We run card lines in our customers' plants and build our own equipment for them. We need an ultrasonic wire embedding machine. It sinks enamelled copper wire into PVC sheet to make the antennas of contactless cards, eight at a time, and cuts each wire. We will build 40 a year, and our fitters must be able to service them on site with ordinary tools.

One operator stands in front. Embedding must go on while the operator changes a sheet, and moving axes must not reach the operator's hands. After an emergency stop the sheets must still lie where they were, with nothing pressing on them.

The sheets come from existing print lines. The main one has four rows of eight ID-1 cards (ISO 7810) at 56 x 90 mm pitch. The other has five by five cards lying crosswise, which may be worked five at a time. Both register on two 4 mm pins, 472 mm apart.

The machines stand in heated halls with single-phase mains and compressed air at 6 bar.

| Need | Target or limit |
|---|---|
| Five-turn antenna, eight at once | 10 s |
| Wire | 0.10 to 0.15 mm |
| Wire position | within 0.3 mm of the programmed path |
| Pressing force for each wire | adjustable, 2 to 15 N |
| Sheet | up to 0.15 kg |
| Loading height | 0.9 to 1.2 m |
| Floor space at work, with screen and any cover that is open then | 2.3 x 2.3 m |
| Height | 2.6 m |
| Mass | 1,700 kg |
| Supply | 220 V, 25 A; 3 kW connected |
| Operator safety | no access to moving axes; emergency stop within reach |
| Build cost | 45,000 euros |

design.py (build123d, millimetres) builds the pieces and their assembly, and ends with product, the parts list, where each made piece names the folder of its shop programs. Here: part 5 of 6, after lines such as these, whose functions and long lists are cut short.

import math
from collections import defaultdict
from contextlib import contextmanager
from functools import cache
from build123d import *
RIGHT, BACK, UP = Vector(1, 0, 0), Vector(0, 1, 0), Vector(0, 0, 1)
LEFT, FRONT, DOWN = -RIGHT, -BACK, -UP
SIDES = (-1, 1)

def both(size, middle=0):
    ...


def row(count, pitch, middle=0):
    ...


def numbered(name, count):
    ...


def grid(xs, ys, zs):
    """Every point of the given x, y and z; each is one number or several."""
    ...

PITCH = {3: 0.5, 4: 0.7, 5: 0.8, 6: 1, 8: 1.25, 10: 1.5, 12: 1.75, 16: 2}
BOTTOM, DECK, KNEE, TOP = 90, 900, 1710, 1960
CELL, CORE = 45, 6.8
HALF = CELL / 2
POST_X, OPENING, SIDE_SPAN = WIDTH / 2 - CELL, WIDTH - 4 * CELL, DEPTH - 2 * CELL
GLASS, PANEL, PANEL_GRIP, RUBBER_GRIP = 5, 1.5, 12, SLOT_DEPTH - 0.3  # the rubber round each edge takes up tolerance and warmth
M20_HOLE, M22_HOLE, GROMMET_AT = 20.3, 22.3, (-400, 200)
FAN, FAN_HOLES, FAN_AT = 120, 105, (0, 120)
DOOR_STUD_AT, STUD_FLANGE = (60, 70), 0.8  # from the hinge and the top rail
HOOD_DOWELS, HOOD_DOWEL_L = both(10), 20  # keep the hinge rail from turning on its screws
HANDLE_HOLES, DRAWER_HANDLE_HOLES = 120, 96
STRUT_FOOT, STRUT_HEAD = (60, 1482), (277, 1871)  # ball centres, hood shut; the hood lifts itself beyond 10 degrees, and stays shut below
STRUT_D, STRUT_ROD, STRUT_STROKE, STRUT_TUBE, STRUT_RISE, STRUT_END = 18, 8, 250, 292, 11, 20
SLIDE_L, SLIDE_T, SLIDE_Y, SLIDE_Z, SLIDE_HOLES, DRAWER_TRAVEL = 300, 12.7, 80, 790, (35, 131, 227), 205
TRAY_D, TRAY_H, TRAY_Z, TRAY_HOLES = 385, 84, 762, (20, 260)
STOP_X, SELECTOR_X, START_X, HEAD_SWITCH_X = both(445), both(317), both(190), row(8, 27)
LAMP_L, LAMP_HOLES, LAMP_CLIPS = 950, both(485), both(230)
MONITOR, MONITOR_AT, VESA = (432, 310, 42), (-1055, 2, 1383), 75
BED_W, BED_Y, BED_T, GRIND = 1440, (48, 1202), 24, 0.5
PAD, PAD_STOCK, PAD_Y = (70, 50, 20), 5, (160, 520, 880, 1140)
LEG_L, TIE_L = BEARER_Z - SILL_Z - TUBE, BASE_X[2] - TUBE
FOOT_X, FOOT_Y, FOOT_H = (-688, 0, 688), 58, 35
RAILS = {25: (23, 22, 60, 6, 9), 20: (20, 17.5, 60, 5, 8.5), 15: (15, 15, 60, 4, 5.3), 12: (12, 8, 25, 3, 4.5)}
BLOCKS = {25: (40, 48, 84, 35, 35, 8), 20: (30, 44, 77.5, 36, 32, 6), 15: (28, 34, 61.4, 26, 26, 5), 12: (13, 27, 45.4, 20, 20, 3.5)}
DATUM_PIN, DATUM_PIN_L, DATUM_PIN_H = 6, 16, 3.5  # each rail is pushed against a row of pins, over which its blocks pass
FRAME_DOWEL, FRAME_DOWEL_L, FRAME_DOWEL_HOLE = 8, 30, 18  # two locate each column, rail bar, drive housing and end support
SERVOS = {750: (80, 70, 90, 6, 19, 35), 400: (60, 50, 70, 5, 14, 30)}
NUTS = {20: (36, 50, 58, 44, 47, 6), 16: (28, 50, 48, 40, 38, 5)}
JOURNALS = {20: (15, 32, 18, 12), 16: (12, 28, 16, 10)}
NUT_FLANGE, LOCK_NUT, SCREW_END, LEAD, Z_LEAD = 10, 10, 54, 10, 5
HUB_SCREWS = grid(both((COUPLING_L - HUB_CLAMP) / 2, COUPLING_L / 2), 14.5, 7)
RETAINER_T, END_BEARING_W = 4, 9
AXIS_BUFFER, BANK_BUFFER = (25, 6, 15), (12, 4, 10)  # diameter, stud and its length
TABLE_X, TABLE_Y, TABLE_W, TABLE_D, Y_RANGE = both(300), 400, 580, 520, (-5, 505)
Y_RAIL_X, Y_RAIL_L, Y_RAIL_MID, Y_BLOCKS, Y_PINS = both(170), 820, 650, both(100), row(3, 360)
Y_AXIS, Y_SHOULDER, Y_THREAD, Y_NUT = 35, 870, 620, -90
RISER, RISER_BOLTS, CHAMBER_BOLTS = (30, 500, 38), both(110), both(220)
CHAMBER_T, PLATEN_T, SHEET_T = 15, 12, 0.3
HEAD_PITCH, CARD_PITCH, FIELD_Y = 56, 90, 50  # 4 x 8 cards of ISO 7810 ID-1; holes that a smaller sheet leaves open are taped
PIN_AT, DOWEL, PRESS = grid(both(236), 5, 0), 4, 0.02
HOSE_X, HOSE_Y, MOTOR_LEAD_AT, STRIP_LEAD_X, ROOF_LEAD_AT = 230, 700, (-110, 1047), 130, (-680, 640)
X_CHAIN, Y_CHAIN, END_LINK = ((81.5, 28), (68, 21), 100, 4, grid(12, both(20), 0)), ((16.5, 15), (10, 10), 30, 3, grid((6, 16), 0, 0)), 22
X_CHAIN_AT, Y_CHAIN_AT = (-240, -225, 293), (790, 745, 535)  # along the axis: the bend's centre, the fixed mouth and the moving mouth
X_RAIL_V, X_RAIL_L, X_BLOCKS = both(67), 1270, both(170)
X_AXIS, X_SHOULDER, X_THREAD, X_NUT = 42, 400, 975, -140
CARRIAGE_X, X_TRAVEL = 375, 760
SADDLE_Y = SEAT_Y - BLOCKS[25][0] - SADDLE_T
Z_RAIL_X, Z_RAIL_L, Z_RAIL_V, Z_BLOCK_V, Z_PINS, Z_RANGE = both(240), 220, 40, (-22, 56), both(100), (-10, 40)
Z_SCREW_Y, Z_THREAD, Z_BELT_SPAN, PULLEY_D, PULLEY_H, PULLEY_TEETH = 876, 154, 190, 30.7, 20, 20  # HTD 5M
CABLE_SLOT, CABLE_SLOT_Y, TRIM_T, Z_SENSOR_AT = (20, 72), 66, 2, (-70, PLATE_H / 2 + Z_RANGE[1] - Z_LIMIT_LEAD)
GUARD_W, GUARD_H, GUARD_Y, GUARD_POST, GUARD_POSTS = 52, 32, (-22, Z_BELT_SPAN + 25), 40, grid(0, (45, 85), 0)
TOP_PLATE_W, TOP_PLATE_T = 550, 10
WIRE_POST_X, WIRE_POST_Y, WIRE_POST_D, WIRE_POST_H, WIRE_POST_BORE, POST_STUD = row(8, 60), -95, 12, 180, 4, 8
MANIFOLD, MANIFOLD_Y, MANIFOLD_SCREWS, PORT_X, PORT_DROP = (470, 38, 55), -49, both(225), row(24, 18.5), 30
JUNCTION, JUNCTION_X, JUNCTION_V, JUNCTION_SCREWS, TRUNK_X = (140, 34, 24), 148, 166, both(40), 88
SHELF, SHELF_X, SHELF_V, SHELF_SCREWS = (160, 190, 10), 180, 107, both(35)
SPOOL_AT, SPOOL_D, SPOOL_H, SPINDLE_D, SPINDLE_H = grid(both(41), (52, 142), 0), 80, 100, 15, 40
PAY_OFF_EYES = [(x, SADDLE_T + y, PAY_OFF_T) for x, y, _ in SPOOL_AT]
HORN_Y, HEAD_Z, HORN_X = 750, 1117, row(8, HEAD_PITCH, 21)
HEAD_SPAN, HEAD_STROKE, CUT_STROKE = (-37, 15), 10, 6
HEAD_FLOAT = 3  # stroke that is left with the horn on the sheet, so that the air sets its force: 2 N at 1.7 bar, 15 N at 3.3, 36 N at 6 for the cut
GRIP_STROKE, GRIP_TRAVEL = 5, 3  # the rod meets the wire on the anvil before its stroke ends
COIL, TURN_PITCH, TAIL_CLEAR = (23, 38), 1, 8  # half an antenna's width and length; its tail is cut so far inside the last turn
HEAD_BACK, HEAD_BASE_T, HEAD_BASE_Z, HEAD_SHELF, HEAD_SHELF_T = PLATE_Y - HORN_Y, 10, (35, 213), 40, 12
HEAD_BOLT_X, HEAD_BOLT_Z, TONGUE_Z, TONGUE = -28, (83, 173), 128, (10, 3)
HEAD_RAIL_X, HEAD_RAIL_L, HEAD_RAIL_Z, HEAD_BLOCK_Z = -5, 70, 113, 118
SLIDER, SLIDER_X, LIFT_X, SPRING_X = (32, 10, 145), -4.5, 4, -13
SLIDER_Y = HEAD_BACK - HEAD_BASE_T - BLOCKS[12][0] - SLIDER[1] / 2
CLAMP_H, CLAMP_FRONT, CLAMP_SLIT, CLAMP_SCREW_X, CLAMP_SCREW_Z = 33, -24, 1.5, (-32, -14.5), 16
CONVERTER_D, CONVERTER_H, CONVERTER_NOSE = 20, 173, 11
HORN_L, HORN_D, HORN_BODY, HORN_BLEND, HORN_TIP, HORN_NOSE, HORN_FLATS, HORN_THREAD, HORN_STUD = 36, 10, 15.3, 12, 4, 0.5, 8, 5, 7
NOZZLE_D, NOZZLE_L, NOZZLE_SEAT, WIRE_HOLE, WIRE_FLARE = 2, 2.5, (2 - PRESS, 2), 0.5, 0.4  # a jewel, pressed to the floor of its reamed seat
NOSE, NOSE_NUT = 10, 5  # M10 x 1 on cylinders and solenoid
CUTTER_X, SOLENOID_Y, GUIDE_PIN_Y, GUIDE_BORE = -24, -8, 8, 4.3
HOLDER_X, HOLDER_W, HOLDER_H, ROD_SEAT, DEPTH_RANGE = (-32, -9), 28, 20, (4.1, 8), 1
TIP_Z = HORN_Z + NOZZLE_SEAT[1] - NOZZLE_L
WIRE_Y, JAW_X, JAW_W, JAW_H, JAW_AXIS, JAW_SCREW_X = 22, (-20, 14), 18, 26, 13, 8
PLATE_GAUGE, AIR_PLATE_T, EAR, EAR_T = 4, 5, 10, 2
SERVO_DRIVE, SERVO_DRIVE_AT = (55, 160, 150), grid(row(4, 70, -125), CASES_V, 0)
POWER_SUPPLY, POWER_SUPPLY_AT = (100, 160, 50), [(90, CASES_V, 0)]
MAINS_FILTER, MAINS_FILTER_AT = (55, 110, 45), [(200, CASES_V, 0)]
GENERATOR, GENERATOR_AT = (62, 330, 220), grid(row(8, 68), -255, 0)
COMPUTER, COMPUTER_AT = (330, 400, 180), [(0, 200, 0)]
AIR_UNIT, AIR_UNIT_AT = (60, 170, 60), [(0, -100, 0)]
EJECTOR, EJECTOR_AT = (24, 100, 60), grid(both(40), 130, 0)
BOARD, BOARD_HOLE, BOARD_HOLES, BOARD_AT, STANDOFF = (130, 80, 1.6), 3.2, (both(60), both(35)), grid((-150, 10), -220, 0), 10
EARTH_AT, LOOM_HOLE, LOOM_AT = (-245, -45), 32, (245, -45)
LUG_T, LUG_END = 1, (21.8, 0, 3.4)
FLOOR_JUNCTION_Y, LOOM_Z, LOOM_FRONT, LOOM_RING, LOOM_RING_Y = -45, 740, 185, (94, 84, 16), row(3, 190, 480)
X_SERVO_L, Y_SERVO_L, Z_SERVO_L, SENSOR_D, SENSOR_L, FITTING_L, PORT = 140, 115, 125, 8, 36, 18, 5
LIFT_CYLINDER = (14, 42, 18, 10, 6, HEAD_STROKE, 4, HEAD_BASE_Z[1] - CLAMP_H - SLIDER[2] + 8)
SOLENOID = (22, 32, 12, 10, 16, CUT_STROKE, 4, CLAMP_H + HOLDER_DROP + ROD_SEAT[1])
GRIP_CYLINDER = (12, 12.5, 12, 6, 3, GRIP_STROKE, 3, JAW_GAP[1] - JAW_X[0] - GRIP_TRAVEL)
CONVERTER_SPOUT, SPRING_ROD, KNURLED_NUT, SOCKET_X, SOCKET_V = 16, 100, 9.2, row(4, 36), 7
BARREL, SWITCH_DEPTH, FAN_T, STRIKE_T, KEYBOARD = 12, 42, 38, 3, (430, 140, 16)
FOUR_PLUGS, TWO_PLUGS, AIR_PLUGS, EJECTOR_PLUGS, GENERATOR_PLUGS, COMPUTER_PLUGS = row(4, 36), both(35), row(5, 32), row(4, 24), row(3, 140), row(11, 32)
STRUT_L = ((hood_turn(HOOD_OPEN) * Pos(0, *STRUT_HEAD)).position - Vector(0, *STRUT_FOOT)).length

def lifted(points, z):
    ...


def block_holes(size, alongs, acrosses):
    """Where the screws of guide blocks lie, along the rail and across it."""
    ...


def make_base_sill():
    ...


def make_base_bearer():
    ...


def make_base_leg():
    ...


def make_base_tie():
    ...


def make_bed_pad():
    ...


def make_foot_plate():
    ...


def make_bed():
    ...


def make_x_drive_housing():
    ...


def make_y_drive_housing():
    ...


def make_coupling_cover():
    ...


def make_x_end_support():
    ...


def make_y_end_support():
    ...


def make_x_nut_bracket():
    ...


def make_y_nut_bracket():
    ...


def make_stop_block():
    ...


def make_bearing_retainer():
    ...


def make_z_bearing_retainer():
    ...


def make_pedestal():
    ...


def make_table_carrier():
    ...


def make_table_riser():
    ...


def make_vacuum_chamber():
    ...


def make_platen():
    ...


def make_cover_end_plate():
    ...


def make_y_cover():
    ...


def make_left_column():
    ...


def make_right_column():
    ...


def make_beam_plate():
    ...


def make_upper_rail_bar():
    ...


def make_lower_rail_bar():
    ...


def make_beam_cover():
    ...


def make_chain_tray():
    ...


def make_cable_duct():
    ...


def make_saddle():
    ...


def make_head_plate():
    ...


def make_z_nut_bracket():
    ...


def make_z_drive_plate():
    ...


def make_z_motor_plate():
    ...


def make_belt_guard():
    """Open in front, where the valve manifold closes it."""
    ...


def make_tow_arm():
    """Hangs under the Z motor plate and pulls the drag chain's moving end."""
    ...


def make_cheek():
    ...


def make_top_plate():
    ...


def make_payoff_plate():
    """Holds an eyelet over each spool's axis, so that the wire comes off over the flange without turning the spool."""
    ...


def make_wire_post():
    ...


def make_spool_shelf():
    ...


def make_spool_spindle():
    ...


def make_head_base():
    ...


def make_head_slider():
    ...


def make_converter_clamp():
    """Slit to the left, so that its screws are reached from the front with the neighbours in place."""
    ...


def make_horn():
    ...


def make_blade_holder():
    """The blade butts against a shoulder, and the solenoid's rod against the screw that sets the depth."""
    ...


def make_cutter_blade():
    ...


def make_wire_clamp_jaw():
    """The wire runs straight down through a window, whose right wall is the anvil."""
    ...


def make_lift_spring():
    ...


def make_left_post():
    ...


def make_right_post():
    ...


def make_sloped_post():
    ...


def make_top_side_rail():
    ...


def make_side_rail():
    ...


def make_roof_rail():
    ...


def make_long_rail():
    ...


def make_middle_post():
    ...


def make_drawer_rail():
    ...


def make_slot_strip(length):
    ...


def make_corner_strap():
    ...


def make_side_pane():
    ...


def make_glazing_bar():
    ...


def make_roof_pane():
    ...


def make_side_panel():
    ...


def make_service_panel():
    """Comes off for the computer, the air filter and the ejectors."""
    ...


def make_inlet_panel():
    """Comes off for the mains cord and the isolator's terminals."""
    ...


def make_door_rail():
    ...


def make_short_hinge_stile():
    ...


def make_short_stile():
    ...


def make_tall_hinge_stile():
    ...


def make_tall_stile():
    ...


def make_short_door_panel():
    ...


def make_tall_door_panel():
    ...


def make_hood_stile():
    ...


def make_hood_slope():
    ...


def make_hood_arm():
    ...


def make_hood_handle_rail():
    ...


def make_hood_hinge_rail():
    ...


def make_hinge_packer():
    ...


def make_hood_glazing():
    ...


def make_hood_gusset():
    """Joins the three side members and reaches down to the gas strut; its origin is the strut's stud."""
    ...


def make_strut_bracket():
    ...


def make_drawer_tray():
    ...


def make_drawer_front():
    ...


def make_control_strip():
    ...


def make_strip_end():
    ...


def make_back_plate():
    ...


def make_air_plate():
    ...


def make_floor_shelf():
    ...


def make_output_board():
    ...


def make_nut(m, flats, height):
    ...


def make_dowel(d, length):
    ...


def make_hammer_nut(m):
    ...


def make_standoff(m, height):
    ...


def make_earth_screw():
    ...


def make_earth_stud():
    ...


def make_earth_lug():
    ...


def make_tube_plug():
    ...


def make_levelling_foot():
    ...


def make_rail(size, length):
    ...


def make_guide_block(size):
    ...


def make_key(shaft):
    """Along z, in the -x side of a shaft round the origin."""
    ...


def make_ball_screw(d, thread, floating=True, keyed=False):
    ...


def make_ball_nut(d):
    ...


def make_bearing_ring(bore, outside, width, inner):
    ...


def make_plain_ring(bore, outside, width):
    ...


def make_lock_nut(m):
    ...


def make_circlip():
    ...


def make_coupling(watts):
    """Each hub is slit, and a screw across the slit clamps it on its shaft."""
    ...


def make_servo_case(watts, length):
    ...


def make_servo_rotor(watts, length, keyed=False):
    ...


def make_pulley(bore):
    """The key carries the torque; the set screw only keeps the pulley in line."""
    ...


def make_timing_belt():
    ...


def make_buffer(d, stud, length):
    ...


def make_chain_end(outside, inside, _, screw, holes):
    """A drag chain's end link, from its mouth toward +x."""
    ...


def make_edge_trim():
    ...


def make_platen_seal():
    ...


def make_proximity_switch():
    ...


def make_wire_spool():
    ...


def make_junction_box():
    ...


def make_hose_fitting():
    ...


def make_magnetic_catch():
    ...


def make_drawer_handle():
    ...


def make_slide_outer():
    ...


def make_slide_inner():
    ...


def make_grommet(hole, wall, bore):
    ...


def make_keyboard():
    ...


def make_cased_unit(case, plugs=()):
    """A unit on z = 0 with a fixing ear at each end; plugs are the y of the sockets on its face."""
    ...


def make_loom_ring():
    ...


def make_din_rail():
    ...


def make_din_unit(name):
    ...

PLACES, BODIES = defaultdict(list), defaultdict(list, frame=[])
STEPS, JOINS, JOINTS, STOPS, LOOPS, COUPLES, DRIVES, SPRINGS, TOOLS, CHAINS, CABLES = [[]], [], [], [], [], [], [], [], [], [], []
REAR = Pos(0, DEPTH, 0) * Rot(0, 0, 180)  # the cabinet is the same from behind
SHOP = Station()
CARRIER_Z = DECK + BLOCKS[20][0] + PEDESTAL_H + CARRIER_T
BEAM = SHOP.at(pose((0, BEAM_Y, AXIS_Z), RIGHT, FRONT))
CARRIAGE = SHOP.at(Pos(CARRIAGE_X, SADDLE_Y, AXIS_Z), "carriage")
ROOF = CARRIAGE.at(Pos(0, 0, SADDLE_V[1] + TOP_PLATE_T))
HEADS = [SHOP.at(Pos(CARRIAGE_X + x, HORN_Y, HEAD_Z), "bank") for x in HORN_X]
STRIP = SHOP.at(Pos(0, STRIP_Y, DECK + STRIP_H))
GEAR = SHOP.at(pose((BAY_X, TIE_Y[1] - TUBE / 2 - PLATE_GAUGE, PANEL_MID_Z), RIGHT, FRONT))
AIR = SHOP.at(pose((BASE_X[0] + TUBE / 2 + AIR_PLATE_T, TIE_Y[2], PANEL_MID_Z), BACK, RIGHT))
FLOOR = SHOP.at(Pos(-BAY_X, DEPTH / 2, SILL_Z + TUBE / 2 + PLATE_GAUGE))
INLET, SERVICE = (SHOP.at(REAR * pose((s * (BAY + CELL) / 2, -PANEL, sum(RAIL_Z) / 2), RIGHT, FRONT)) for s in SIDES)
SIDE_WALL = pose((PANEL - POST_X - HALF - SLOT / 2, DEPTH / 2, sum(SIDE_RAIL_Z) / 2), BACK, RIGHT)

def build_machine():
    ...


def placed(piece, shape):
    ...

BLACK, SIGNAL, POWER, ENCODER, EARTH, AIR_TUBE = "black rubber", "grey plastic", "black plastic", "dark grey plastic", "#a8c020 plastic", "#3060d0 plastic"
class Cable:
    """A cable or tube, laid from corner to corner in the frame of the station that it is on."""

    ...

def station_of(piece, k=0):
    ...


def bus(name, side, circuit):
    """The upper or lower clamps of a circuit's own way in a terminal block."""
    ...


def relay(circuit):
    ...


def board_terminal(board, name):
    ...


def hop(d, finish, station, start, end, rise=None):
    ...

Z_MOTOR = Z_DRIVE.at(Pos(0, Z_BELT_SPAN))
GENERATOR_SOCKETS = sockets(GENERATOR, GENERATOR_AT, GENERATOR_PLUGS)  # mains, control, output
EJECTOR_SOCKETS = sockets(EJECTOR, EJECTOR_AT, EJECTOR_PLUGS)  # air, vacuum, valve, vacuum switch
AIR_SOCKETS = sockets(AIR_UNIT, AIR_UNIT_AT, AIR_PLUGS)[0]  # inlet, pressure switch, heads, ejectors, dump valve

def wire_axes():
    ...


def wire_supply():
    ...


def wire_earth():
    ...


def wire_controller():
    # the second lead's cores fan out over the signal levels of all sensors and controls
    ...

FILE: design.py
def wire_cabinet():
    under = STRIP.at(Rot(180, 0, 0))
    tails = sorted(grid([*SELECTOR_X, *START_X], 0, SWITCH_DEPTH) + grid(HEAD_SWITCH_X, 0, SWITCH_DEPTH - 15))
    for a, b in zip(tails, tails[1:]):
        hop(3, SIGNAL, under, a, b)
    leads = [((x, 0, SWITCH_DEPTH), relay(circuit)) for x, circuit in zip((*STOP_X, START_X[1]), (*numbered("stop", 2), "reset"))]
    leads.append((tails[-1], bus("Terminal row", -1, "control 1")))  # a core to each of the twelve control ways
    hop(3, SIGNAL, under, *grid(START_X, 5, SWITCH_DEPTH), 22)
    for (tail, end), y in zip(leads, row(4, 6)):
        Cable(5, SIGNAL, under, tail).go(z=72).to((STRIP_LEAD_X, y, 72)).on(SHOP).go(z=LOOM_Z + 50).front(end, 55 + y)
    for end, piece, circuit in ((SHOP.at(REAR), "Hood switch", "rear hood"), (SHOP, "Front hood switch", "front hood")):  # the hood switches' leads lie in the posts' slots
        slot = Cable(4, BLACK, station_of(piece), (0, 0, -SENSOR_L)).go(z=-SENSOR_L - 22).on(end).to((POST_X - HALF, CELL + 50, STRUT_FOOT[1] - 60))
        slot.go(y=CELL - 9, z=LOOM_Z - 110).to((POST_X - HALF, CELL + 15, LOOM_Z - 150)).go(z=LOOM_Z - 190, x=TIE_L + 30)
        if end is SHOP:
            slot.front(relay(circuit), 40)
        else:
            slot.go(y=320).home(relay(circuit))
    for wall, circuit in zip((INLET, SERVICE), numbered("fan", 2)):
        Cable(3, BLACK, wall, (FAN_AT[0], FAN_AT[1] - FAN / 2, -FAN_T / 2)).go(y=0, z=-250).home(bus("Terminal row", -1, circuit))
    lamp = Cable(4, SIGNAL, station_of("Lamp"), (30 - LAMP_L / 2, -18, 20)).go(y=-70)
    tower = Cable(4, SIGNAL, station_of("Tower stem"), (0, 11, 25)).go(y=HALF + 25, z=-CELL - 20)  # its common to plus, and red, amber and green to a way each
    for lead, y, end in zip((lamp, tower), both(3, ROOF_LEAD_AT[1]), (bus("Terminal row", -1, "lamp"), bus("Terminal row", -1, "tower 1"))):
        lead.on(SHOP).to((-POST_X - 12, y, TOP - CELL - 20)).go(z=DECK + 25, x=ROOF_LEAD_AT[0]).go(z=DECK - BED_T - PAD[2] / 2, x=-TIE_L).home(end)
    for circuit, end in zip(numbered("tower", 3), (relay("red lamp"), *[board_terminal(0, "tower")] * 2)):  # one core each; the plug's plus pin stays free
        hop(3, SIGNAL, GEAR, bus("Terminal row", 1, circuit), end, 30)


def pipe_air():
    Cable(8, AIR_TUBE, SHOP.at(REAR * SIDE_WALL), (*GROMMET_AT, FITTING_L - PANEL)).on(AIR).go(z=120).plug(AIR, AIR_SOCKETS[0], 120)
    Cable(4, BLACK, AIR, AIR_SOCKETS[1]).go(z=170, y=0, x=-120).home(bus("Terminal row", -1, "pressure"))
    Cable(4, BLACK, AIR, AIR_SOCKETS[4]).go(z=160, x=-110).home(bus("Stop terminals", -1, "dump valve"))
    for k, (air, vacuum, valve, switch) in enumerate(EJECTOR_SOCKETS):
        hop(6, AIR_TUBE, AIR, AIR_SOCKETS[3], air)
        Cable(4, BLACK, AIR, valve).go(z=130 + 10 * k, x=-130).home(board_terminal(k, "ejector"))
        Cable(4, BLACK, AIR, switch).go(z=150 + 10 * k, x=-140).home(bus("Terminal row", -1, f"vacuum {k + 1}"))
        x, fitting = TABLE_X[k] + HOSE_X, station_of("Hose fitting", k)
        radius, low = Y_CHAIN[2], DECK + Y_CHAIN[0][1] / 2
        hose = Cable(6, BLACK, fitting, (0, 0, FITTING_L)).on(SHOP.at(body=fitting.body)).go(z=DECK + 52, x=x).to((x, Y_CHAIN_AT[2] - 35, low + 2 * radius))
        hose.on(SHOP).roll(radius, y=Y_CHAIN_AT[0] + radius, z=low).go(y=HOSE_Y - 6).on(AIR).go(y=vacuum[1], z=125 + 10 * k, x=vacuum[0]).to(vacuum).lay()


def wire_carriage():
    back = SADDLE_Y + MANIFOLD_Y + MANIFOLD[1] / 2 - Z_SCREW_Y - Z_BELT_SPAN
    Cable(8, SIGNAL, Z_MOTOR, (-35, back, 40), (-35, -120, 40), (-35, -40, 55)).chain(14).home(board_terminal(0, "valves"))
    hop(5, SIGNAL, GEAR, board_terminal(0, "valves"), board_terminal(1, "valves"), 35)
    hop(4, SIGNAL, GEAR, board_terminal(1, "valves"), board_terminal(1, "tower"))  # the full-pressure valve
    Cable(8, AIR_TUBE, Z_MOTOR, (35, back, 40), (35, -120, 40), (35, -40, 55)).chain(23).plug(AIR, AIR_SOCKETS[2], 140)
    for k, s in enumerate(SIDES):
        trunk = Cable(10, BLACK, CARRIAGE, (s * TRUNK_X, 0, JUNCTION_V)).on(Z_MOTOR).go(y=CABLE_SLOT_Y + 13 * k - 26, z=55).chain(13 * k - 26)
        trunk.plug(FLOOR, (s * JUNCTION_X, FLOOR_JUNCTION_Y, JUNCTION[2]), 330)
        Cable(5, SIGNAL, FLOOR, (s * JUNCTION_X + SOCKET_X[-1], FLOOR_JUNCTION_Y + SOCKET_V, JUNCTION[2] + PORT)).home(board_terminal(k, "cutters"))


def wire_head(k):
    base, head = HEADS[k], HEADS[k].at(body=f"head {k + 1}")
    socket_x, top, bundle = both(JUNCTION_X)[k // 4] + SOCKET_X[k % 4], HEAD_BASE_Z[1], Vector(-40, 0, 278)
    hop(4, BLACK, FLOOR, GENERATOR_SOCKETS[k][2], (socket_x, FLOOR_JUNCTION_Y - SOCKET_V, JUNCTION[2] + PORT))
    clamp = Cable(4, BLACK, head, (JAW_X[0] - GRIP_CYLINDER[1] / 2, WIRE_Y, CLAMP_H + JAW_AXIS + GRIP_CYLINDER[0] / 2 + PORT))
    clamp.go(z=top / 2).to((-38, 12, top)).on(base).to(bundle + (-2, 12, 0))
    cooling = Cable(4, BLACK, head, (0, 5, CONVERTER_H + 2 * PORT)).go(z=top).on(base).to(bundle + (3, 5, 0))
    lift = Cable(4, BLACK, base, (LIFT_X, SLIDER_Y, top + LIFT_CYLINDER[1] + PORT)).go(z=bundle.Z).to(bundle + (20, 10, 4))
    for tube, x in zip((clamp, cooling, lift), PORT_X[3 * k:]):
        tube.on(ROOF).to((x, MANIFOLD_Y - 55, -TOP_PLATE_T - PORT_DROP)).go(y=MANIFOLD_Y - MANIFOLD[1] / 2 - PORT).lay()
    coax = Cable(4, BLACK, head, (0, -5, CONVERTER_H + CONVERTER_SPOUT)).go(z=top).on(base).to(bundle + (2, -5, 6))
    solenoid = Cable(3, SIGNAL, head, (CUTTER_X, SOLENOID_Y, CLAMP_H + SOLENOID[1] + PORT)).go(z=top).on(base).to(bundle + (8, -8, 0))
    for lead, x, v in ((coax, -36, JUNCTION_V + SOCKET_V), (solenoid, -31, JUNCTION_V - SOCKET_V)):
        lead.on(CARRIAGE).to((HORN_X[k] + x, -60, v), (socket_x, -45, v)).go(y=-JUNCTION[2] - PORT).lay()
    jaw, entry = CLAMP_H + JAW_H, Vector(0, 0, TIP_Z + NOZZLE_L)
    wire = Cable(0.15, "copper", station_of("Wire spool", k), (0, 10 - SPOOL_D / 2, SPOOL_H / 2), *grid(0, -SPOOL_D / 2 - 0.3, (SPOOL_H - 6, SPOOL_H)))
    eye = Vector(PAY_OFF_EYES[k % 4]) + RIGHT * both(SHELF_X)[k // 4]
    wire.on(ROOF).to(eye + DOWN * 5.3, eye + UP * 2.3, (WIRE_POST_X[k], WIRE_POST_Y + 6.5, WIRE_POST_H + 2.3)).go(y=WIRE_POST_Y, z=-TOP_PLATE_T - 2.3)
    wire.on(base).to((HEAD_BOLT_X - 4, HEAD_BACK - HEAD_SHELF - 10, top - HEAD_SHELF_T / 2))
    wire.on(head).to((0, WIRE_Y, jaw + 2.3)).go(z=-2.3).to(entry).go(z=TIP_Z).lay()


def hang_chains():
    for bend, fixed, moving, (outside, inside, radius, _, _) in CHAINS:
        for y in both((outside[0] + inside[0]) / 4):
            Cable((outside[0] - inside[0]) / 2, POWER, moving, (0, y, 0)).on(bend).roll(radius, x=-radius, z=-radius).on(fixed).go(x=0).lay()


def lay_cables():
    for section in (hang_chains, wire_axes, wire_supply, wire_earth, wire_controller, wire_cabinet, pipe_air, wire_carriage):
        section()
    for k in range(len(HEADS)):
        wire_head(k)


# ---------------------------------------------------------------- parts list

def made(material, finish, *names, **words):
    return {name: {"folder": name.lower().replace(" ", "_"), "material": material, "finish": finish, **words} for name in names}


def bought(name, material, finish, grams, *threads):
    return {"bought": name, "material": material, "finish": finish, "grams": round(grams, 2), "threads": [t for group in threads for t in group]}


def threads(male, d, way, length, points=((0, 0, 0),), pitch=None):
    return [{"male": male, "d": d, "pitch": pitch or PITCH[d], "from": list(p), "to": list(Vector(p) + way * length)} for p in points]


def guide(axis, size, length, grams_a_metre, block_grams):
    name, (top, _, _, _, _, depth) = f"profile rail and carriage {size}, {length} long, with wipers", BLOCKS[size]
    return {f"{axis} rail": bought(name, "bearing steel", "ground steel", grams_a_metre * length / 1000),
            f"{axis} block": bought(name, "bearing steel", "ground steel", block_grams, threads(False, RAILS[size][3], DOWN, depth, grid(*block_holes(size, [0], [0]), top)))}


def ball_screw(axis, d, lead, thread, grams, nut_grams):
    name, (journal, _, pair, _) = f"ball screw and nut {d} x {lead}, C5, thread {thread} long", JOURNALS[d]
    return {f"{axis} ball screw": bought(name, "bearing steel", "bright steel", grams, threads(True, d, LEFT, thread, pitch=lead), threads(True, journal, RIGHT, LOCK_NUT + 3, [(pair - 1, 0, 0)], 1)),
            f"{axis} ball nut": bought(name, "bearing steel", "grey steel", nut_grams, threads(False, d, RIGHT, NUTS[d][1], [(-NUT_FLANGE, 0, 0)], lead))}


def servo(axis, name, grams):
    return {f"{axis} servo": bought(name, "aluminium", "black paint", 0.75 * grams), f"{axis} servo rotor": bought(name, "steel C45", "bright steel", 0.25 * grams)}


def bearing(piece, name, grams):
    return {f"{piece} {ring}": bought(name, "bearing steel", "ground steel", grams * share) for ring, share in (("outer", 0.6), ("inner", 0.4))}


def actuator(piece, name, finish, grams, sizes, rod_thread=0):
    end = threads(True, 4, UP, rod_thread, [(0, 0, -sizes[7])]) if rod_thread else []
    return {piece: bought(name, STAINLESS, finish, 0.8 * grams, threads(True, NOSE, DOWN, sizes[2], pitch=1)), f"{piece} rod": bought(name, STAINLESS, "bright steel", 0.2 * grams, end)}


def drag_chain(axis, sizes, places, link_grams):
    _, (width, height), radius, _, _ = sizes
    length, kind = sum(abs(mouth - places[0]) for mouth in places[1:]) + math.pi * radius, f"drag chain {height} x {width} inside, bend radius {radius}"
    return {f"{axis} chain": bought(f"{kind}, {round(length, -1):.0f} long, with its fixed end link", "PA6", "black plastic", link_grams),
            f"{axis} chain end": bought(f"end link with tie comb for a {kind}", "PA6", "black plastic", link_grams)}


def panel_part(name, finish, grams, barrel=22):
    return bought(name, "PA6", finish, grams, threads(True, barrel, DOWN, BARREL, pitch=1.5 if barrel > 12 else 1))


STEEL, STRONG_STEEL, SHEET, GALVANISED, STAINLESS = "mild steel S235", "structural steel S355", "steel DC01", "galvanised steel DX51D", "stainless steel 304"
ALLOY, EXTRUDED, SILVER, BLUE, GREY, DARK = "aluminium 6061-T6", "aluminium 6063-T6", "anodised aluminium", "#123fb4 paint", "#a4b2c6 paint", "#1c1f26 paint"
STANDARDS = {"Cap": "ISO4762", "Button": "ISO7380", "Sunk": "ISO10642", "Set": "ISO4026"}

def parts_list():
    strut = f"gas spring {STRUT_ROD}/{STRUT_D} with a damped end stop, stroke {STRUT_STROKE}, {STRUT_L:.0f} between the balls, 500 N"
    hinge, slide = "zinc profile hinge 45/30 with 110 degree stop", "ball-bearing drawer slide 35 x 300, 12.7 thick, opens 205, hold-in detent, 25 kg"
    tower = "signal tower 24 V 5 W, 50 mm, three LED lamps, common plus"
    coupling_screws = threads(False, 4, DOWN, 11, lifted(HUB_SCREWS, -CLAMP_SLIT / 2))
    pulley_screw = threads(False, 5, LEFT, 11, [(PULLEY_D / 2, 0, PULLEY_H / 2)])
    return {
        **made(STEEL, DARK, "Base sill", "Base bearer", "Base leg", "Base tie", "Bed pad", "Foot plate", "Beam plate"),
        **made(STEEL, BLUE, "Bed", "Left column", "Right column", "Upper rail bar", "Lower rail bar", "Payoff plate"),
        **made(STEEL, "zinc steel", "Z motor plate", "Tow arm", "Corner strap", "Air plate", "Hinge packer"),
        **made(STRONG_STEEL, "zinc steel", "Bearing retainer", "Z bearing retainer", "Hood gusset"),
        **made(ALLOY, SILVER, "X drive housing", "Y drive housing", "Y end support", "X nut bracket", "Y nut bracket", "Cover end plate", "Saddle", "Head plate",
               "Z nut bracket", "Z drive plate", "Cheek", "Head base", "Converter clamp", "Strut bracket", "Strip end"),
        **made(ALLOY, SILVER, "Head slider", threads=threads(False, 4, DOWN, 12, [(SPRING_X, 0, SLIDER[2])])),
        **made(ALLOY, SILVER, "Top plate", threads=threads(False, 8, DOWN, TOP_PLATE_T, grid(WIRE_POST_X, WIRE_POST_Y, 0))),
        **made(ALLOY, SILVER, "Spool shelf", threads=threads(False, 8, DOWN, SHELF[2], SPOOL_AT)),
        **made(ALLOY, SILVER, "Spool spindle", threads=threads(True, 8, DOWN, SHELF[2])),
        **made(STRONG_STEEL, "nickel", "Wire post", threads=threads(True, 8, DOWN, TOP_PLATE_T)),
        **made(ALLOY, "#1550d0 anodised", "Table riser", "X end support", "Stop block"),
        **made(ALLOY, "#181b22 anodised", "Pedestal", "Table carrier", "Vacuum chamber", "Platen", "Blade holder"),
        **made("titanium grade 2", "bright steel", "Horn"),
        **made("tool steel O1", "blackened steel", "Cutter blade"),
        **made("stainless steel 303", "stainless steel", "Wire clamp jaw"),
        **made("spring steel", "bright steel", "Lift spring"),
        **made(STAINLESS, "stainless steel", "Control strip", "Coupling cover"),
        **made(EXTRUDED, SILVER, "Left post", "Right post", "Sloped post", "Top side rail", "Side rail", "Roof rail", "Long rail", "Middle post", "Drawer rail",
               "Glazing bar", "Door rail", "Short hinge stile", "Short stile", "Tall hinge stile", "Tall stile", "Hood stile", "Hood slope", "Hood arm", "Hood handle rail", "Hood hinge rail"),
        **made("PVC", "#38aaf0 plastic", *[name for name in PLACES if name.startswith("Slot strip")]),
        **made("acrylic", "#0a1cc8 plastic", "Side pane", "Roof pane", "Hood glazing"),
        **made(SHEET, GREY, "Side panel", "Service panel", "Inlet panel", "Short door panel", "Tall door panel", "Drawer tray", "Drawer front"),
        **made(SHEET, DARK, "Y cover", "Chain tray", "Cable duct", "Belt guard"),
        **made(SHEET, BLUE, "Beam cover"),
        **made(GALVANISED, "zinc steel", "Back plate", "Floor shelf"),
        **made("FR4", "green plastic", "Output board"),
        **{name: {"bought": f"{STANDARDS[name.split()[0]]} {name.split()[2]}", "finish": "blackened steel" if name.startswith("Cap") else "zinc steel"} for name in PLACES if " screw M" in name},
        "Earth screw": bought("earthing screw M4 x 8 with captive toothed washer", STEEL, "zinc steel", 2, threads(True, 4, DOWN, 8)),
        "Earth stud": bought("weld stud ISO 13918 PT M4 x 10", STEEL, "copper", 1.1, threads(True, 4, UP, 10 - STUD_FLANGE, [(0, 0, STUD_FLANGE)])),
        "Earth lug": bought("insulated ring terminal M4 for 4 mm2, with a raised barrel", "copper", "yellow plastic", 1.6),
        "Contact washer": bought("spiked contact washer M4 x 14, which bites through paint and anodising", "spring steel", "zinc steel", 1.1),
        "Nose nut": {"bought": "ISO4035 M10x1"},
        "Jam nut": {"bought": "ISO4032 M4"},
        "Lock nut M4": {"bought": "ISO10511 M4"},
        "Nut M16": {"bought": "ISO4032 M16"},
        "Sensor nut": {"bought": "ISO4035 M8x1"},
        "Lock nut M6": {"bought": "ISO7040 M6"},
        "Knurled nut": {"bought": "DIN466 M4"},
        "Spring rod": {"bought": f"ROD M4x{SPRING_ROD}"},
        "Dowel 8x30": {"bought": "ISO2338 8x30"},
        "Datum pin": {"bought": f"ISO2338 {DATUM_PIN}x{DATUM_PIN_L}"},
        "Hood dowel": {"bought": f"ISO2338 {DOWEL}x{HOOD_DOWEL_L}"},
        "Screw key": bought("parallel key DIN 6885 A 3 x 3 x 14", "steel C45", "bright steel", 0.9),
        "Motor key": bought("parallel key DIN 6885 A 5 x 5 x 14", "steel C45", "bright steel", 2.5),
        "Locating pin": {"bought": "ISO2338 4x12"},
        "Guide pin": {"bought": "ISO2338 4x45"},
        **{f"Hammer nut M{m}": bought(f"hammer nut for profile 45, slot 10, M{m}, steel", STEEL, "zinc steel", 8, threads(False, m, DOWN, 8.5, [(0, 0, 2.5)])) for m in (4, 5, 8)},
        **{piece: bought(f"hexagon standoff M{m} x {height}, male to female", "brass C360", "brass", grams, threads(True, m, DOWN, 2 * m), threads(False, m, DOWN, 7, [(0, 0, height)]))
           for piece, m, height, grams in (("Standoff", 3, STANDOFF, 2), ("Guard post", 4, GUARD_POST, 14))},
        **{f"Panel nut M{m}": bought(f"panel nut M{m} x {pitch}", "PA6", "black plastic", 2, threads(False, m, UP, 5, pitch=pitch)) for m, pitch in ((12, 1), (20, 1.5), (22, 1.5))},
        **{f"Lock nut M{m}": bought(f"bearing lock nut M{m} x 1", "steel C45", "blackened steel", m, threads(False, m, UP, LOCK_NUT, pitch=1)) for m in (12, 15)},
        "Circlip": bought("external circlip DIN 471 15 x 1", "spring steel", "blackened steel", 1),
        "Tube plug": bought("ribbed plug for square tube 100 x 100 x 10", "LDPE", "black plastic", 45),
        "Levelling foot": bought("levelling foot M16 x 80, steel base 80, 800 kg", STEEL, "grey steel", 700, threads(True, 16, UP, 80, [(0, 0, FOOT_H)])),
        **guide("X", 25, X_RAIL_L, 3210, 510), **guide("Y", 20, Y_RAIL_L, 2210, 300), **guide("Z", 15, Z_RAIL_L, 1450, 180), **guide("Head", 12, HEAD_RAIL_L, 650, 54),
        **ball_screw("X", 20, LEAD, X_THREAD, 2300, 340), **ball_screw("Y", 20, LEAD, Y_THREAD, 1490, 340), **ball_screw("Z", 16, Z_LEAD, Z_THREAD, 250, 200),
        **servo("X", "AC servo motor 220 V 750 W, 2.39 N m, 3000 rpm, 17-bit absolute encoder", 2500),
        **servo("Y", "AC servo motor 220 V 400 W, 1.27 N m, 3000 rpm, 17-bit absolute encoder", 1300),
        **servo("Z", "AC servo motor 220 V 200 W, 0.64 N m, 3000 rpm, 14 mm shaft, 17-bit absolute encoder, 24 V spring brake", 1300),
        **bearing("Fixed bearing", "angular contact ball bearing pair 7002 DF, sealed", 70), **bearing("Z bearing", "angular contact ball bearing pair 7001 DF, sealed", 46),
        **bearing("End bearing", "BEARING 6002", 30),
        **{f"{axis} coupling": bought(f"disc coupling 40 x 46 with clamp hubs, 10 N m, bores 12 and {SERVOS[watts][4]}", "aluminium", SILVER, 130, coupling_screws) for axis, watts in (("X", 750), ("Y", 400))},
        **{piece: bought(f"hubless flanged pulley HTD 5M, 20 teeth, 15 mm belt, bore {bore}", "aluminium", SILVER, 30, pulley_screw) for piece, bore in (("Screw pulley", 10), ("Motor pulley", 14))},
        "Timing belt": bought("timing belt round-tooth 5 mm, 15 wide, endless, 480 long, 96 teeth", "rubber CR", "black rubber", 27),
        "Buffer": bought("urethane buffer 12 x 15, stud M4", "TPU", "black rubber", 4, threads(True, 4, DOWN, 10)),
        "Axis buffer": bought("urethane buffer 25 x 15, stud M6", "TPU", "black rubber", 16, threads(True, AXIS_BUFFER[1], DOWN, AXIS_BUFFER[2])),
        **drag_chain("X", X_CHAIN, X_CHAIN_AT, 25), **drag_chain("Y", Y_CHAIN, Y_CHAIN_AT, 3),
        "Edge trim": bought("push-on cable grommet for a 20 x 72 slot in 8 mm plate", "rubber EPDM", "black rubber", 7),
        "Platen seal": bought("O-ring of 3 mm cord, 50 Shore, 1740 round", "silicone", "#a8483a rubber", 14),
        "Limit sensor": bought("inductive proximity sensor M8 x 1, 24 V, NC, 3 mm on all metals (factor 1)", STAINLESS, "stainless steel", 12, threads(True, 8, DOWN, SENSOR_L, pitch=1)),
        "Hood switch": bought("inductive safety sensor M8 x 1, 24 V, two channels, on while it sees the hood, 3 mm on all metals (factor 1)", STAINLESS, "stainless steel", 12, threads(True, 8, DOWN, SENSOR_L, pitch=1)),
        "Front hood switch": bought("inductive safety sensor M8 x 1, 24 V, two channels, off while it sees the hood, 3 mm on all metals (factor 1)", STAINLESS, "stainless steel", 12, threads(True, 8, DOWN, SENSOR_L, pitch=1)),
        **actuator("Lift cylinder", "round air cylinder 10 x 10, single-acting, low friction, 47 N at 6 bar", "stainless steel", 40, LIFT_CYLINDER, 10),
        **actuator("Cutter solenoid", "tubular push solenoid 24 V 10 W, stroke 6, with return spring", "black paint", 85, SOLENOID),
        **actuator("Clamp cylinder", "pin air cylinder 6 x 5, spring return, side port for 4 mm tube, 17 N at 6 bar", "stainless steel", 12, GRIP_CYLINDER),
        "Converter": bought("ultrasonic converter 70 kHz 100 W with booster, in a 20 mm sleeve", "aluminium", SILVER, 190, threads(False, 5, UP, HORN_STUD + 2, [(0, 0, -CONVERTER_NOSE)])),
        "Wire nozzle": bought("ruby wire guide nozzle 2 x 2.5, bore 0.5, both mouths rounded and polished", "ceramic", "#a02038 plastic", 0.03),
        "Wire tensioner": bought("felt disc wire tensioner, stud M4", STAINLESS, "stainless steel", 10, threads(True, 4, DOWN, 8)),
        "Eyelet": bought("ceramic wire eyelet, guide bush 4 x 1", "ceramic", "white plastic", 0.5),
        "Wire spool": bought("spool of enamelled copper wire 0.12 mm, 1 kg", "copper", "copper", 1080) | {"prop": True},
        "Valve manifold": bought("valve manifold, 24 solenoid valves 3/2, 24 V 1 W each, with a regulator for each lift valve, a full-pressure valve that by-passes these, and 4 mm push-in ports", "aluminium", SILVER, 2600, threads(False, 5, DOWN, 14, grid(MANIFOLD_SCREWS, 0, 0))),
        "Junction box": bought("junction box, four coaxial and four M8 sockets", "PA6", "light grey plastic", 150),
        "Hose fitting": bought("push-in fitting M5 for 6 mm tube", "brass C360", "chrome", 5, threads(True, 5, DOWN, 4)),
        "Hinge frame leaf": bought(hinge, "zinc", "zinc steel", 60), "Hinge door leaf": bought(hinge, "zinc", "zinc steel", 35),
        "Flush pull": bought("snap-in flush pull 124 x 48", "ABS", "#e2e6e6 plastic", 30),
        "Pane pull": bought("self-adhesive pull for glass 95 x 24", "ABS", "#e2e6e6 plastic", 12),
        "Magnetic catch": bought("magnetic catch for profile 45, 4 kg", "PA6", "black plastic", 35),
        "Strike plate": bought("steel strike disc 22 x 3 for a magnetic catch", STEEL, "zinc steel", 8),
        "Hood handle": bought("bridge handle, 120 centres", "PA6", "#303236 plastic", 50),
        "Drawer handle": bought("bridge handle, 96 centres, M4", "aluminium", SILVER, 55, threads(False, 4, UP, 10, grid(both(DRAWER_HANDLE_HOLES / 2), 0, 0))),
        "Strut tube": bought(strut, STEEL, "black paint", 175), "Strut rod": bought(strut, "steel C45", "chrome", 127),
        "Ball stud": bought(strut, STEEL, "zinc steel", 9, threads(True, 6, DOWN, 12.5, [(0, 0, -STRUT_RISE)])),
        "Hood bumper": {"bought": "self-adhesive rubber bumper 16 x 10", "material": "rubber", "finish": "black rubber", "grams": 2},
        "Slide outer": bought(slide, STEEL, "zinc steel", 150),
        "Slide inner": bought(slide, STEEL, "zinc steel", 110, threads(False, 4, DOWN, 6.7, grid(TRAY_HOLES, 0, SLIDE_T))),
        **{piece: bought(f"glazing rubber for slot 10, {thickness} mm panel, {length} m", "rubber EPDM", "black rubber", 50 * length) for piece, thickness, length in
           (("Side panel rubber", PANEL, 3.8), ("Roof rubber", GLASS, 3.6), ("Window rubber", GLASS, 4.2))},
        **{piece: bought(f"rubber grommet for a {hole:.0f} mm hole in a {wall} mm wall", "rubber EPDM", "black rubber", grams) for piece, hole, wall, grams in
           (("Grommet", M20_HOLE, PANEL, 2), ("Mains grommet", LOOM_HOLE, PLATE_GAUGE, 5), ("Bed grommet", LOOM_HOLE, BED_T, 7))},
        "Emergency stop": panel_part("one-piece emergency stop button 22 mm, 40 mm mushroom, 2 NC", "#f0384c plastic", 70),
        "Selector": panel_part("one-piece selector switch 22 mm, 2 positions, 1 NO", "black plastic", 45),
        "Start button": panel_part("one-piece push button 22 mm, momentary, 2 NO", "#14c8c0 plastic", 40),
        "Head switch": panel_part("panel push button 12 mm, latching, raised, 2 A", "#c83040 plastic", 8, 12),
        "Isolator": panel_part("main switch 230 V 32 A, 2-pole with earth terminal, shrouded, centre fixing 22 mm and two M4", "#d82020 plastic", 160),
        "Cable gland": panel_part("long-thread cable gland M20 x 1.5 for a 12 mm cord", "black plastic", 12, 20),
        "Air inlet": panel_part("bulkhead push-in union M20 x 1.5 for 8 mm tube", "light grey plastic", 20, 20),
        "Fan": bought("fan 120 x 38, 24 V 6 W, 185 m3/h, M4 inserts", "PBT-GF30", "black plastic", 260, threads(False, 4, UP, 12, grid(both(FAN_HOLES / 2), both(FAN_HOLES / 2), 0))),
        "Lamp": bought("LED batten lamp 24 V 14 W, 950 long", "PC", "#d4dcdc plastic", 450),
        "Tower stem": bought(tower, "aluminium", "light grey plastic", 260),
        **{f"{colour} tower lamp": bought(tower, "PC", f"{code} plastic", 45) for colour, code in (("Red", "#d83030"), ("Amber", "#e8a020"), ("Green", "#20a050"))},
        "Monitor": bought("LCD monitor 19 inch, 24 V 20 W, VESA 75", "ABS", "#22262b plastic", 3000, threads(False, 4, UP, 8, grid(both(VESA / 2), both(VESA / 2), 0))),
        "Monitor arm": bought("monitor arm for profile 45, VESA 75, 10 kg", "aluminium", "light grey paint", 700),
        "Keyboard": bought("USB keyboard with touch pad", "ABS", "black plastic", 600),
        "Servo drive 750 W": bought("servo drive 220 V 750 W, 15 A peak, quick stop input, dynamic brake, safe torque off, finger-safe plugs IP20", "PC-ABS V0", "dark grey plastic", 1500),
        "Servo drive 400 W": bought("servo drive 220 V 400 W, 9 A peak, quick stop input, dynamic brake, safe torque off, finger-safe plugs IP20", "PC-ABS V0", "dark grey plastic", 1100),
        "Servo drive 200 W": bought("servo drive 220 V 200 W, 5 A peak, quick stop input, dynamic brake, safe torque off, finger-safe plugs IP20", "PC-ABS V0", "dark grey plastic", 1100),
        "Power supply": bought("enclosed power supply 220 V to 24 V 10 A, 240 W, covered terminals IP20", "aluminium", SILVER, 850),
        "Mains filter": bought("mains filter 250 V 30 A, covered terminals IP20", STEEL, "zinc steel", 500),
        "Ultrasonic generator": bought("ultrasonic generator 70 kHz, 220 V 100 W, with fault output", STEEL, "light grey paint", 7000),
        "Computer": bought("industrial computer 220 V 150 W with four-axis motion card", STEEL, "black paint", 11000),
        "Air service unit": bought("air service unit G1/4, 6 bar: hand shut-off, filter, regulator, pressure switch, 24 V dump valve on the second outlet", "aluminium", "light grey paint", 600),
        "Vacuum ejector": bought("vacuum ejector with filter, vacuum switch and normally open 24 V valve", "aluminium", "black plastic", 200),
        "Loom ring": bought("split cable ring 94 x 84, screw fixing", "PA6 V0", "black plastic", 15),
        "DIN rail": bought("top-hat rail EN 60715 35 x 7.5, 480 long", STEEL, "zinc steel", 160),
        "Breaker": bought("circuit breaker 230 V C25, 2-pole, IP20", "PA6 V0", "white plastic", 220),
        "Contactor": bought("contactor 32 A with mirror contacts, coil 24 V, IP20", "PA6 V0", "dark grey plastic", 450),
        "Safety relay": bought("safety relay 24 V, four two-channel inputs, monitored reset, instant and 0.5 s delayed contacts 6 A, signalling contact", "PA6 V0", "yellow plastic", 250),
        "Brake relay": bought("relay 24 V 6 A in a socket with diode", "PA6 V0", "light grey plastic", 60),
        "Mains terminals": bought("block of rail terminals 4 mm2, 32 A, IP20: four ways of live, neutral and earth, two of them fused", "PA6 V0", "light grey plastic", 160),
        "Drive terminals": bought("block of rail terminals 4 mm2, 32 A, IP20: six ways of live, neutral and earth, five of them fused", "PA6 V0", "light grey plastic", 240),
        "Earth terminals": bought("block of twelve earth rail terminals 4 mm2", "PA6 V0", EARTH, 170),
        "Terminal row": bought("row of 31 three-level rail terminals 2.5 mm2 for 24 V sensors and loads, with fuses", "PA6 V0", "light grey plastic", 390),
        "Stop terminals": bought("block of four three-level rail terminals 2.5 mm2 for 24 V loads", "PA6 V0", "light grey plastic", 50),
    }


def coil(table, x, y, turns):
    """The heads go down and trace a card's antenna together, then pay out a tail into its middle with the ultrasound off, clamp and cut the wire, and lift."""
    every = lambda joint, value: {f"{joint} {k + 1}": value for k in range(len(HEADS))}
    moves = [{"move": every("head", HEAD_STROKE - HEAD_FLOAT), "seconds": 0.2}]
    for turn in range(turns):
        w, h = (half - turn * TURN_PITCH for half in COIL)
        inset = TURN_PITCH if turn < turns - 1 else TAIL_CLEAR
        moves += [{"move": step, "seconds": 0.25} for step in ({"carriage": x + w}, {table: y + h}, {"carriage": x - w}, {table: y - h + inset})]
    return moves + [{"move": {"carriage": x - w + TAIL_CLEAR - HOLDER_X[1]}, "seconds": 0.15},
                    {"move": every("wire clamp", GRIP_TRAVEL) | every("cutter", CUT_STROKE), "seconds": 0.15},
                    {"move": every("wire clamp", 0) | every("cutter", 0) | every("head", 0), "seconds": 0.2}]


def show():
    left, right = (x - CARRIAGE_X - sum(HORN_X) / len(HORN_X) for x in TABLE_X)
    first, _, _, last = row(4, CARD_PITCH, HORN_Y - TABLE_Y - FIELD_Y)
    work = CARRIER_Z + RISER[2] + CHAMBER_T + PLATEN_T + SHEET_T - (HEAD_Z + TIP_Z - HEAD_STROKE + HEAD_FLOAT)
    return [{"move": {"carriage": right - COIL[0], "right table": first - COIL[1], "bank": 20}, "seconds": 0.7}, {"move": {"bank": work}, "seconds": 0.4},
            *coil("right table", right, first, 2),
            {"move": {"bank": 20}, "seconds": 0.4}, {"move": {"carriage": left - COIL[0], "left table": last - COIL[1], "right table": 0}, "seconds": 1.8}, {"move": {"bank": work}, "seconds": 0.4},
            *coil("left table", left, last, 1)]


if __name__ == "__main__":
    build_machine()
    lay_cables()
    assembly = Compound(children=[
        *placed("Base sill", make_base_sill()),  # Base sill
        *placed("Foot plate", make_foot_plate()),  # Foot plate
        *placed("Base leg", make_base_leg()),  # Base leg
        *placed("Base bearer", make_base_bearer()),  # Base bearer
        *placed("Bed pad", make_bed_pad()),  # Bed pad
        *placed("Base tie", make_base_tie()),  # Base tie
        *placed("Floor shelf", make_floor_shelf()),  # Floor shelf
        *placed("Air plate", make_air_plate()),  # Air plate
        *placed("Back plate", make_back_plate()),  # Back plate
        *placed("Output board", make_output_board()),  # Output board
        *placed("Long rail", make_long_rail()),  # Long rail
        *placed("Middle post", make_middle_post()),  # Middle post
        *placed("Drawer rail", make_drawer_rail()),  # Drawer rail
        *placed("Drawer tray", make_drawer_tray()),  # Drawer tray
        *placed("Drawer front", make_drawer_front()),  # Drawer front
        *placed("Bed", make_bed()),  # Bed
        *placed("Left column", make_left_column()),  # Left column
        *placed("Right column", make_right_column()),  # Right column
        *placed("Y nut bracket", make_y_nut_bracket()),  # Y nut bracket
        *placed("Y drive housing", make_y_drive_housing()),  # Y drive housing
        *placed("Bearing retainer", make_bearing_retainer()),  # Bearing retainer
        *placed("Y end support", make_y_end_support()),  # Y end support
        *placed("Coupling cover", make_coupling_cover()),  # Coupling cover
        *placed("Stop block", make_stop_block()),  # Stop block
        *placed("Pedestal", make_pedestal()),  # Pedestal
        *placed("Table carrier", make_table_carrier()),  # Table carrier
        *placed("Table riser", make_table_riser()),  # Table riser
        *placed("Cover end plate", make_cover_end_plate()),  # Cover end plate
        *placed("Y cover", make_y_cover()),  # Y cover
        *placed("Vacuum chamber", make_vacuum_chamber()),  # Vacuum chamber
        *placed("Platen", make_platen()),  # Platen
        *placed("Beam plate", make_beam_plate()),  # Beam plate
        *placed("Lower rail bar", make_lower_rail_bar()),  # Lower rail bar
        *placed("Upper rail bar", make_upper_rail_bar()),  # Upper rail bar
        *placed("X nut bracket", make_x_nut_bracket()),  # X nut bracket
        *placed("X drive housing", make_x_drive_housing()),  # X drive housing
        *placed("X end support", make_x_end_support()),  # X end support
        *placed("Beam cover", make_beam_cover()),  # Beam cover
        *placed("Chain tray", make_chain_tray()),  # Chain tray
        *placed("Cable duct", make_cable_duct()),  # Cable duct
        *placed("Saddle", make_saddle()),  # Saddle
        *placed("Spool shelf", make_spool_shelf()),  # Spool shelf
        *placed("Spool spindle", make_spool_spindle()),  # Spool spindle
        *placed("Z drive plate", make_z_drive_plate()),  # Z drive plate
        *placed("Z bearing retainer", make_z_bearing_retainer()),  # Z bearing retainer
        *placed("Z nut bracket", make_z_nut_bracket()),  # Z nut bracket
        *placed("Z motor plate", make_z_motor_plate()),  # Z motor plate
        *placed("Tow arm", make_tow_arm()),  # Tow arm
        *placed("Belt guard", make_belt_guard()),  # Belt guard
        *placed("Head plate", make_head_plate()),  # Head plate
        *placed("Head base", make_head_base()),  # Head base
        *placed("Head slider", make_head_slider()),  # Head slider
        *placed("Converter clamp", make_converter_clamp()),  # Converter clamp
        *placed("Horn", make_horn()),  # Horn
        *placed("Blade holder", make_blade_holder()),  # Blade holder
        *placed("Cutter blade", make_cutter_blade()),  # Cutter blade
        *placed("Wire clamp jaw", make_wire_clamp_jaw()),  # Wire clamp jaw
        *placed("Lift spring", make_lift_spring()),  # Lift spring
        *placed("Cheek", make_cheek()),  # Cheek
        *placed("Top plate", make_top_plate()),  # Top plate
        *placed("Wire post", make_wire_post()),  # Wire post
        *placed("Payoff plate", make_payoff_plate()),  # Payoff plate
        *placed("Strip end", make_strip_end()),  # Strip end
        *placed("Control strip", make_control_strip()),  # Control strip
        *placed("Inlet panel", make_inlet_panel()),  # Inlet panel
        *placed("Left post", make_left_post()),  # Left post
        *placed("Side rail", make_side_rail()),  # Side rail
        *placed("Side panel", make_side_panel()),  # Side panel
        *placed("Right post", make_right_post()),  # Right post
        *placed("Side pane", make_side_pane()),  # Side pane
        *placed("Glazing bar", make_glazing_bar()),  # Glazing bar
        *placed("Sloped post", make_sloped_post()),  # Sloped post
        *placed("Top side rail", make_top_side_rail()),  # Top side rail
        *placed("Corner strap", make_corner_strap()),  # Corner strap
        *placed("Strut bracket", make_strut_bracket()),  # Strut bracket
        *placed("Roof rail", make_roof_rail()),  # Roof rail
        *placed("Roof pane", make_roof_pane()),  # Roof pane
        *placed("Service panel", make_service_panel()),  # Service panel
        *placed("Hood gusset", make_hood_gusset()),  # Hood gusset
        *placed("Hood stile", make_hood_stile()),  # Hood stile
        *placed("Hood slope", make_hood_slope()),  # Hood slope
        *placed("Hood arm", make_hood_arm()),  # Hood arm
        *placed("Hood handle rail", make_hood_handle_rail()),  # Hood handle rail
        *placed("Hood hinge rail", make_hood_hinge_rail()),  # Hood hinge rail
        *placed("Hood glazing", make_hood_glazing()),  # Hood glazing
        *placed("Hinge packer", make_hinge_packer()),  # Hinge packer
        *placed("Short hinge stile", make_short_hinge_stile()),  # Short hinge stile
        *placed("Short door panel", make_short_door_panel()),  # Short door panel
        *placed("Door rail", make_door_rail()),  # Door rail
        *placed("Short stile", make_short_stile()),  # Short stile
        *placed("Tall hinge stile", make_tall_hinge_stile()),  # Tall hinge stile
        *placed("Tall door panel", make_tall_door_panel()),  # Tall door panel
        *placed("Tall stile", make_tall_stile()),  # Tall stile
        *placed("Slot strip 68", make_slot_strip(68)),  # Slot strip 68
        *placed("Slot strip 95", make_slot_strip(95)),  # Slot strip 95
        *placed("Slot strip 140", make_slot_strip(140)),  # Slot strip 140
        *placed("Slot strip 148", make_slot_strip(148)),  # Slot strip 148
        *placed("Slot strip 193", make_slot_strip(193)),  # Slot strip 193
        *placed("Slot strip 208", make_slot_strip(208)),  # Slot strip 208
        *placed("Slot strip 261", make_slot_strip(261)),  # Slot strip 261
        *placed("Slot strip 288", make_slot_strip(288)),  # Slot strip 288
        *placed("Slot strip 308", make_slot_strip(308)),  # Slot strip 308
        *placed("Slot strip 325", make_slot_strip(325)),  # Slot strip 325
        *placed("Slot strip 328", make_slot_strip(328)),  # Slot strip 328
        *placed("Slot strip 657", make_slot_strip(657)),  # Slot strip 657
        *placed("Slot strip 720", make_slot_strip(720)),  # Slot strip 720
        *placed("Slot strip 844", make_slot_strip(844)),  # Slot strip 844
        *placed("Slot strip 867", make_slot_strip(867)),  # Slot strip 867
        *placed("Slot strip 1001", make_slot_strip(1001)),  # Slot strip 1001
        *placed("Slot strip 1118", make_slot_strip(1118)),  # Slot strip 1118
        *placed("Slot strip 1160", make_slot_strip(1160)),  # Slot strip 1160
        *placed("Slot strip 1190", make_slot_strip(1190)),  # Slot strip 1190
        *placed("Slot strip 1360", make_slot_strip(1360)),  # Slot strip 1360
        *placed("Slot strip 1610", make_slot_strip(1610)),  # Slot strip 1610
        *placed("Slot strip 1618", make_slot_strip(1618)),  # Slot strip 1618
        *placed("Tube plug", make_tube_plug()),  # Tube plug
        *placed("Levelling foot", make_levelling_foot()),  # Levelling foot
        *placed("Nut M16", make_nut(16, 24, 14.8)),  # Nut M16
        *placed("Contact washer", make_plain_ring(4.1, 14, LUG_T)),  # Contact washer
        *placed("Earth lug", make_earth_lug()),  # Earth lug
        *placed("Earth screw", make_earth_screw()),  # Earth screw
        *placed("Earth stud", make_earth_stud()),  # Earth stud
        *placed("Loom ring", make_loom_ring()),  # Loom ring
        *placed("Air service unit", make_cased_unit(AIR_UNIT, AIR_PLUGS)),  # Air service unit
        *placed("Vacuum ejector", make_cased_unit(EJECTOR, EJECTOR_PLUGS)),  # Vacuum ejector
        *placed("Mains grommet", make_grommet(LOOM_HOLE, PLATE_GAUGE, 14)),  # Mains grommet
        *placed("Servo drive 750 W", make_cased_unit(SERVO_DRIVE, FOUR_PLUGS)),  # Servo drive 750 W
        *placed("Servo drive 400 W", make_cased_unit(SERVO_DRIVE, FOUR_PLUGS)),  # Servo drive 400 W
        *placed("Servo drive 200 W", make_cased_unit(SERVO_DRIVE, FOUR_PLUGS)),  # Servo drive 200 W
        *placed("Power supply", make_cased_unit(POWER_SUPPLY, TWO_PLUGS)),  # Power supply
        *placed("Mains filter", make_cased_unit(MAINS_FILTER, TWO_PLUGS)),  # Mains filter
        *placed("DIN rail", make_din_rail()),  # DIN rail
        *placed("Breaker", make_din_unit("Breaker")),  # Breaker
        *placed("Contactor", make_din_unit("Contactor")),  # Contactor
        *placed("Safety relay", make_din_unit("Safety relay")),  # Safety relay
        *placed("Brake relay", make_din_unit("Brake relay")),  # Brake relay
        *placed("Terminal row", make_din_unit("Terminal row")),  # Terminal row
        *placed("Mains terminals", make_din_unit("Mains terminals")),  # Mains terminals
        *placed("Drive terminals", make_din_unit("Drive terminals")),  # Drive terminals
        *placed("Earth terminals", make_din_unit("Earth terminals")),  # Earth terminals
        *placed("Stop terminals", make_din_unit("Stop terminals")),  # Stop terminals
        *placed("Standoff", make_standoff(3, STANDOFF)),  # Standoff
        *placed("Ultrasonic generator", make_cased_unit(GENERATOR, GENERATOR_PLUGS)),  # Ultrasonic generator
        *placed("Computer", make_cased_unit(COMPUTER, COMPUTER_PLUGS)),  # Computer
        *placed("Junction box", make_junction_box()),  # Junction box
        *placed("Hammer nut M8", make_hammer_nut(8)),  # Hammer nut M8
        *placed("Hammer nut M5", make_hammer_nut(5)),  # Hammer nut M5
        *placed("Magnetic catch", make_magnetic_catch()),  # Magnetic catch
        *placed("Slide outer", make_slide_outer()),  # Slide outer
        *placed("Slide inner", make_slide_inner()),  # Slide inner
        *placed("Drawer handle", make_drawer_handle()),  # Drawer handle
        *placed("Keyboard", make_keyboard()),  # Keyboard
        *placed("Bed grommet", make_grommet(LOOM_HOLE, BED_T, 28)),  # Bed grommet
        *placed("Dowel 8x30", make_dowel(FRAME_DOWEL, FRAME_DOWEL_L)),  # Dowel 8x30
        *placed("Datum pin", make_dowel(DATUM_PIN, DATUM_PIN_L)),  # Datum pin
        *placed("Hood dowel", make_dowel(DOWEL, HOOD_DOWEL_L)),  # Hood dowel
        *placed("Y rail", make_rail(20, Y_RAIL_L)),  # Y rail
        *placed("Y block", make_guide_block(20)),  # Y block
        *placed("Limit sensor", make_proximity_switch()),  # Limit sensor
        *placed("Sensor nut", make_nut(8, 13, 4)),  # Sensor nut
        *placed("Y ball screw", make_ball_screw(20, Y_THREAD)),  # Y ball screw
        *placed("Y ball nut", make_ball_nut(20)),  # Y ball nut
        *placed("Fixed bearing outer", make_bearing_ring(*JOURNALS[20][:3], inner=False)),  # Fixed bearing outer
        *placed("Fixed bearing inner", make_bearing_ring(*JOURNALS[20][:3], inner=True)),  # Fixed bearing inner
        *placed("Lock nut M15", make_lock_nut(15)),  # Lock nut M15
        *placed("End bearing outer", make_plain_ring(21, 32, END_BEARING_W)),  # End bearing outer
        *placed("End bearing inner", make_plain_ring(15, 20.4, END_BEARING_W)),  # End bearing inner
        *placed("Circlip", make_circlip()),  # Circlip
        *placed("Y coupling", make_coupling(400)),  # Y coupling
        *placed("Y servo", make_servo_case(400, Y_SERVO_L)),  # Y servo
        *placed("Y servo rotor", make_servo_rotor(400, Y_SERVO_L)),  # Y servo rotor
        *placed("Buffer", make_buffer(*BANK_BUFFER)),  # Buffer
        *placed("Axis buffer", make_buffer(*AXIS_BUFFER)),  # Axis buffer
        *placed("Y chain", make_chain_end(*Y_CHAIN)),  # Y chain
        *placed("Y chain end", make_chain_end(*Y_CHAIN)),  # Y chain end
        *placed("Hose fitting", make_hose_fitting()),  # Hose fitting
        *placed("Platen seal", make_platen_seal()),  # Platen seal
        *placed("Locating pin", make_dowel(DOWEL, 12)),  # Locating pin
        *placed("X rail", make_rail(25, X_RAIL_L)),  # X rail
        *placed("X block", make_guide_block(25)),  # X block
        *placed("X ball screw", make_ball_screw(20, X_THREAD)),  # X ball screw
        *placed("X ball nut", make_ball_nut(20)),  # X ball nut
        *placed("X coupling", make_coupling(750)),  # X coupling
        *placed("X servo", make_servo_case(750, X_SERVO_L)),  # X servo
        *placed("X servo rotor", make_servo_rotor(750, X_SERVO_L)),  # X servo rotor
        *placed("Lock nut M4", make_nut(4, 7, 5)),  # Lock nut M4
        *placed("Wire spool", make_wire_spool()),  # Wire spool
        *placed("Z rail", make_rail(15, Z_RAIL_L)),  # Z rail
        *placed("Z block", make_guide_block(15)),  # Z block
        *placed("Z bearing outer", make_bearing_ring(*JOURNALS[16][:3], inner=False)),  # Z bearing outer
        *placed("Z bearing inner", make_bearing_ring(*JOURNALS[16][:3], inner=True)),  # Z bearing inner
        *placed("Z ball screw", make_ball_screw(16, Z_THREAD, floating=False, keyed=True)),  # Z ball screw
        *placed("Z ball nut", make_ball_nut(16)),  # Z ball nut
        *placed("Lock nut M12", make_lock_nut(12)),  # Lock nut M12
        *placed("Screw pulley", make_pulley(JOURNALS[16][3])),  # Screw pulley
        *placed("Edge trim", make_edge_trim()),  # Edge trim
        *placed("Z servo", make_servo_case(400, Z_SERVO_L)),  # Z servo
        *placed("Z servo rotor", make_servo_rotor(400, Z_SERVO_L, keyed=True)),  # Z servo rotor
        *placed("Screw key", make_key(JOURNALS[16][3])),  # Screw key
        *placed("Motor key", make_key(SERVOS[400][4])),  # Motor key
        *placed("Motor pulley", make_pulley(SERVOS[400][4])),  # Motor pulley
        *placed("Timing belt", make_timing_belt()),  # Timing belt
        *placed("Guard post", make_standoff(4, GUARD_POST)),  # Guard post
        *placed("X chain", make_chain_end(*X_CHAIN)),  # X chain
        *placed("X chain end", make_chain_end(*X_CHAIN)),  # X chain end
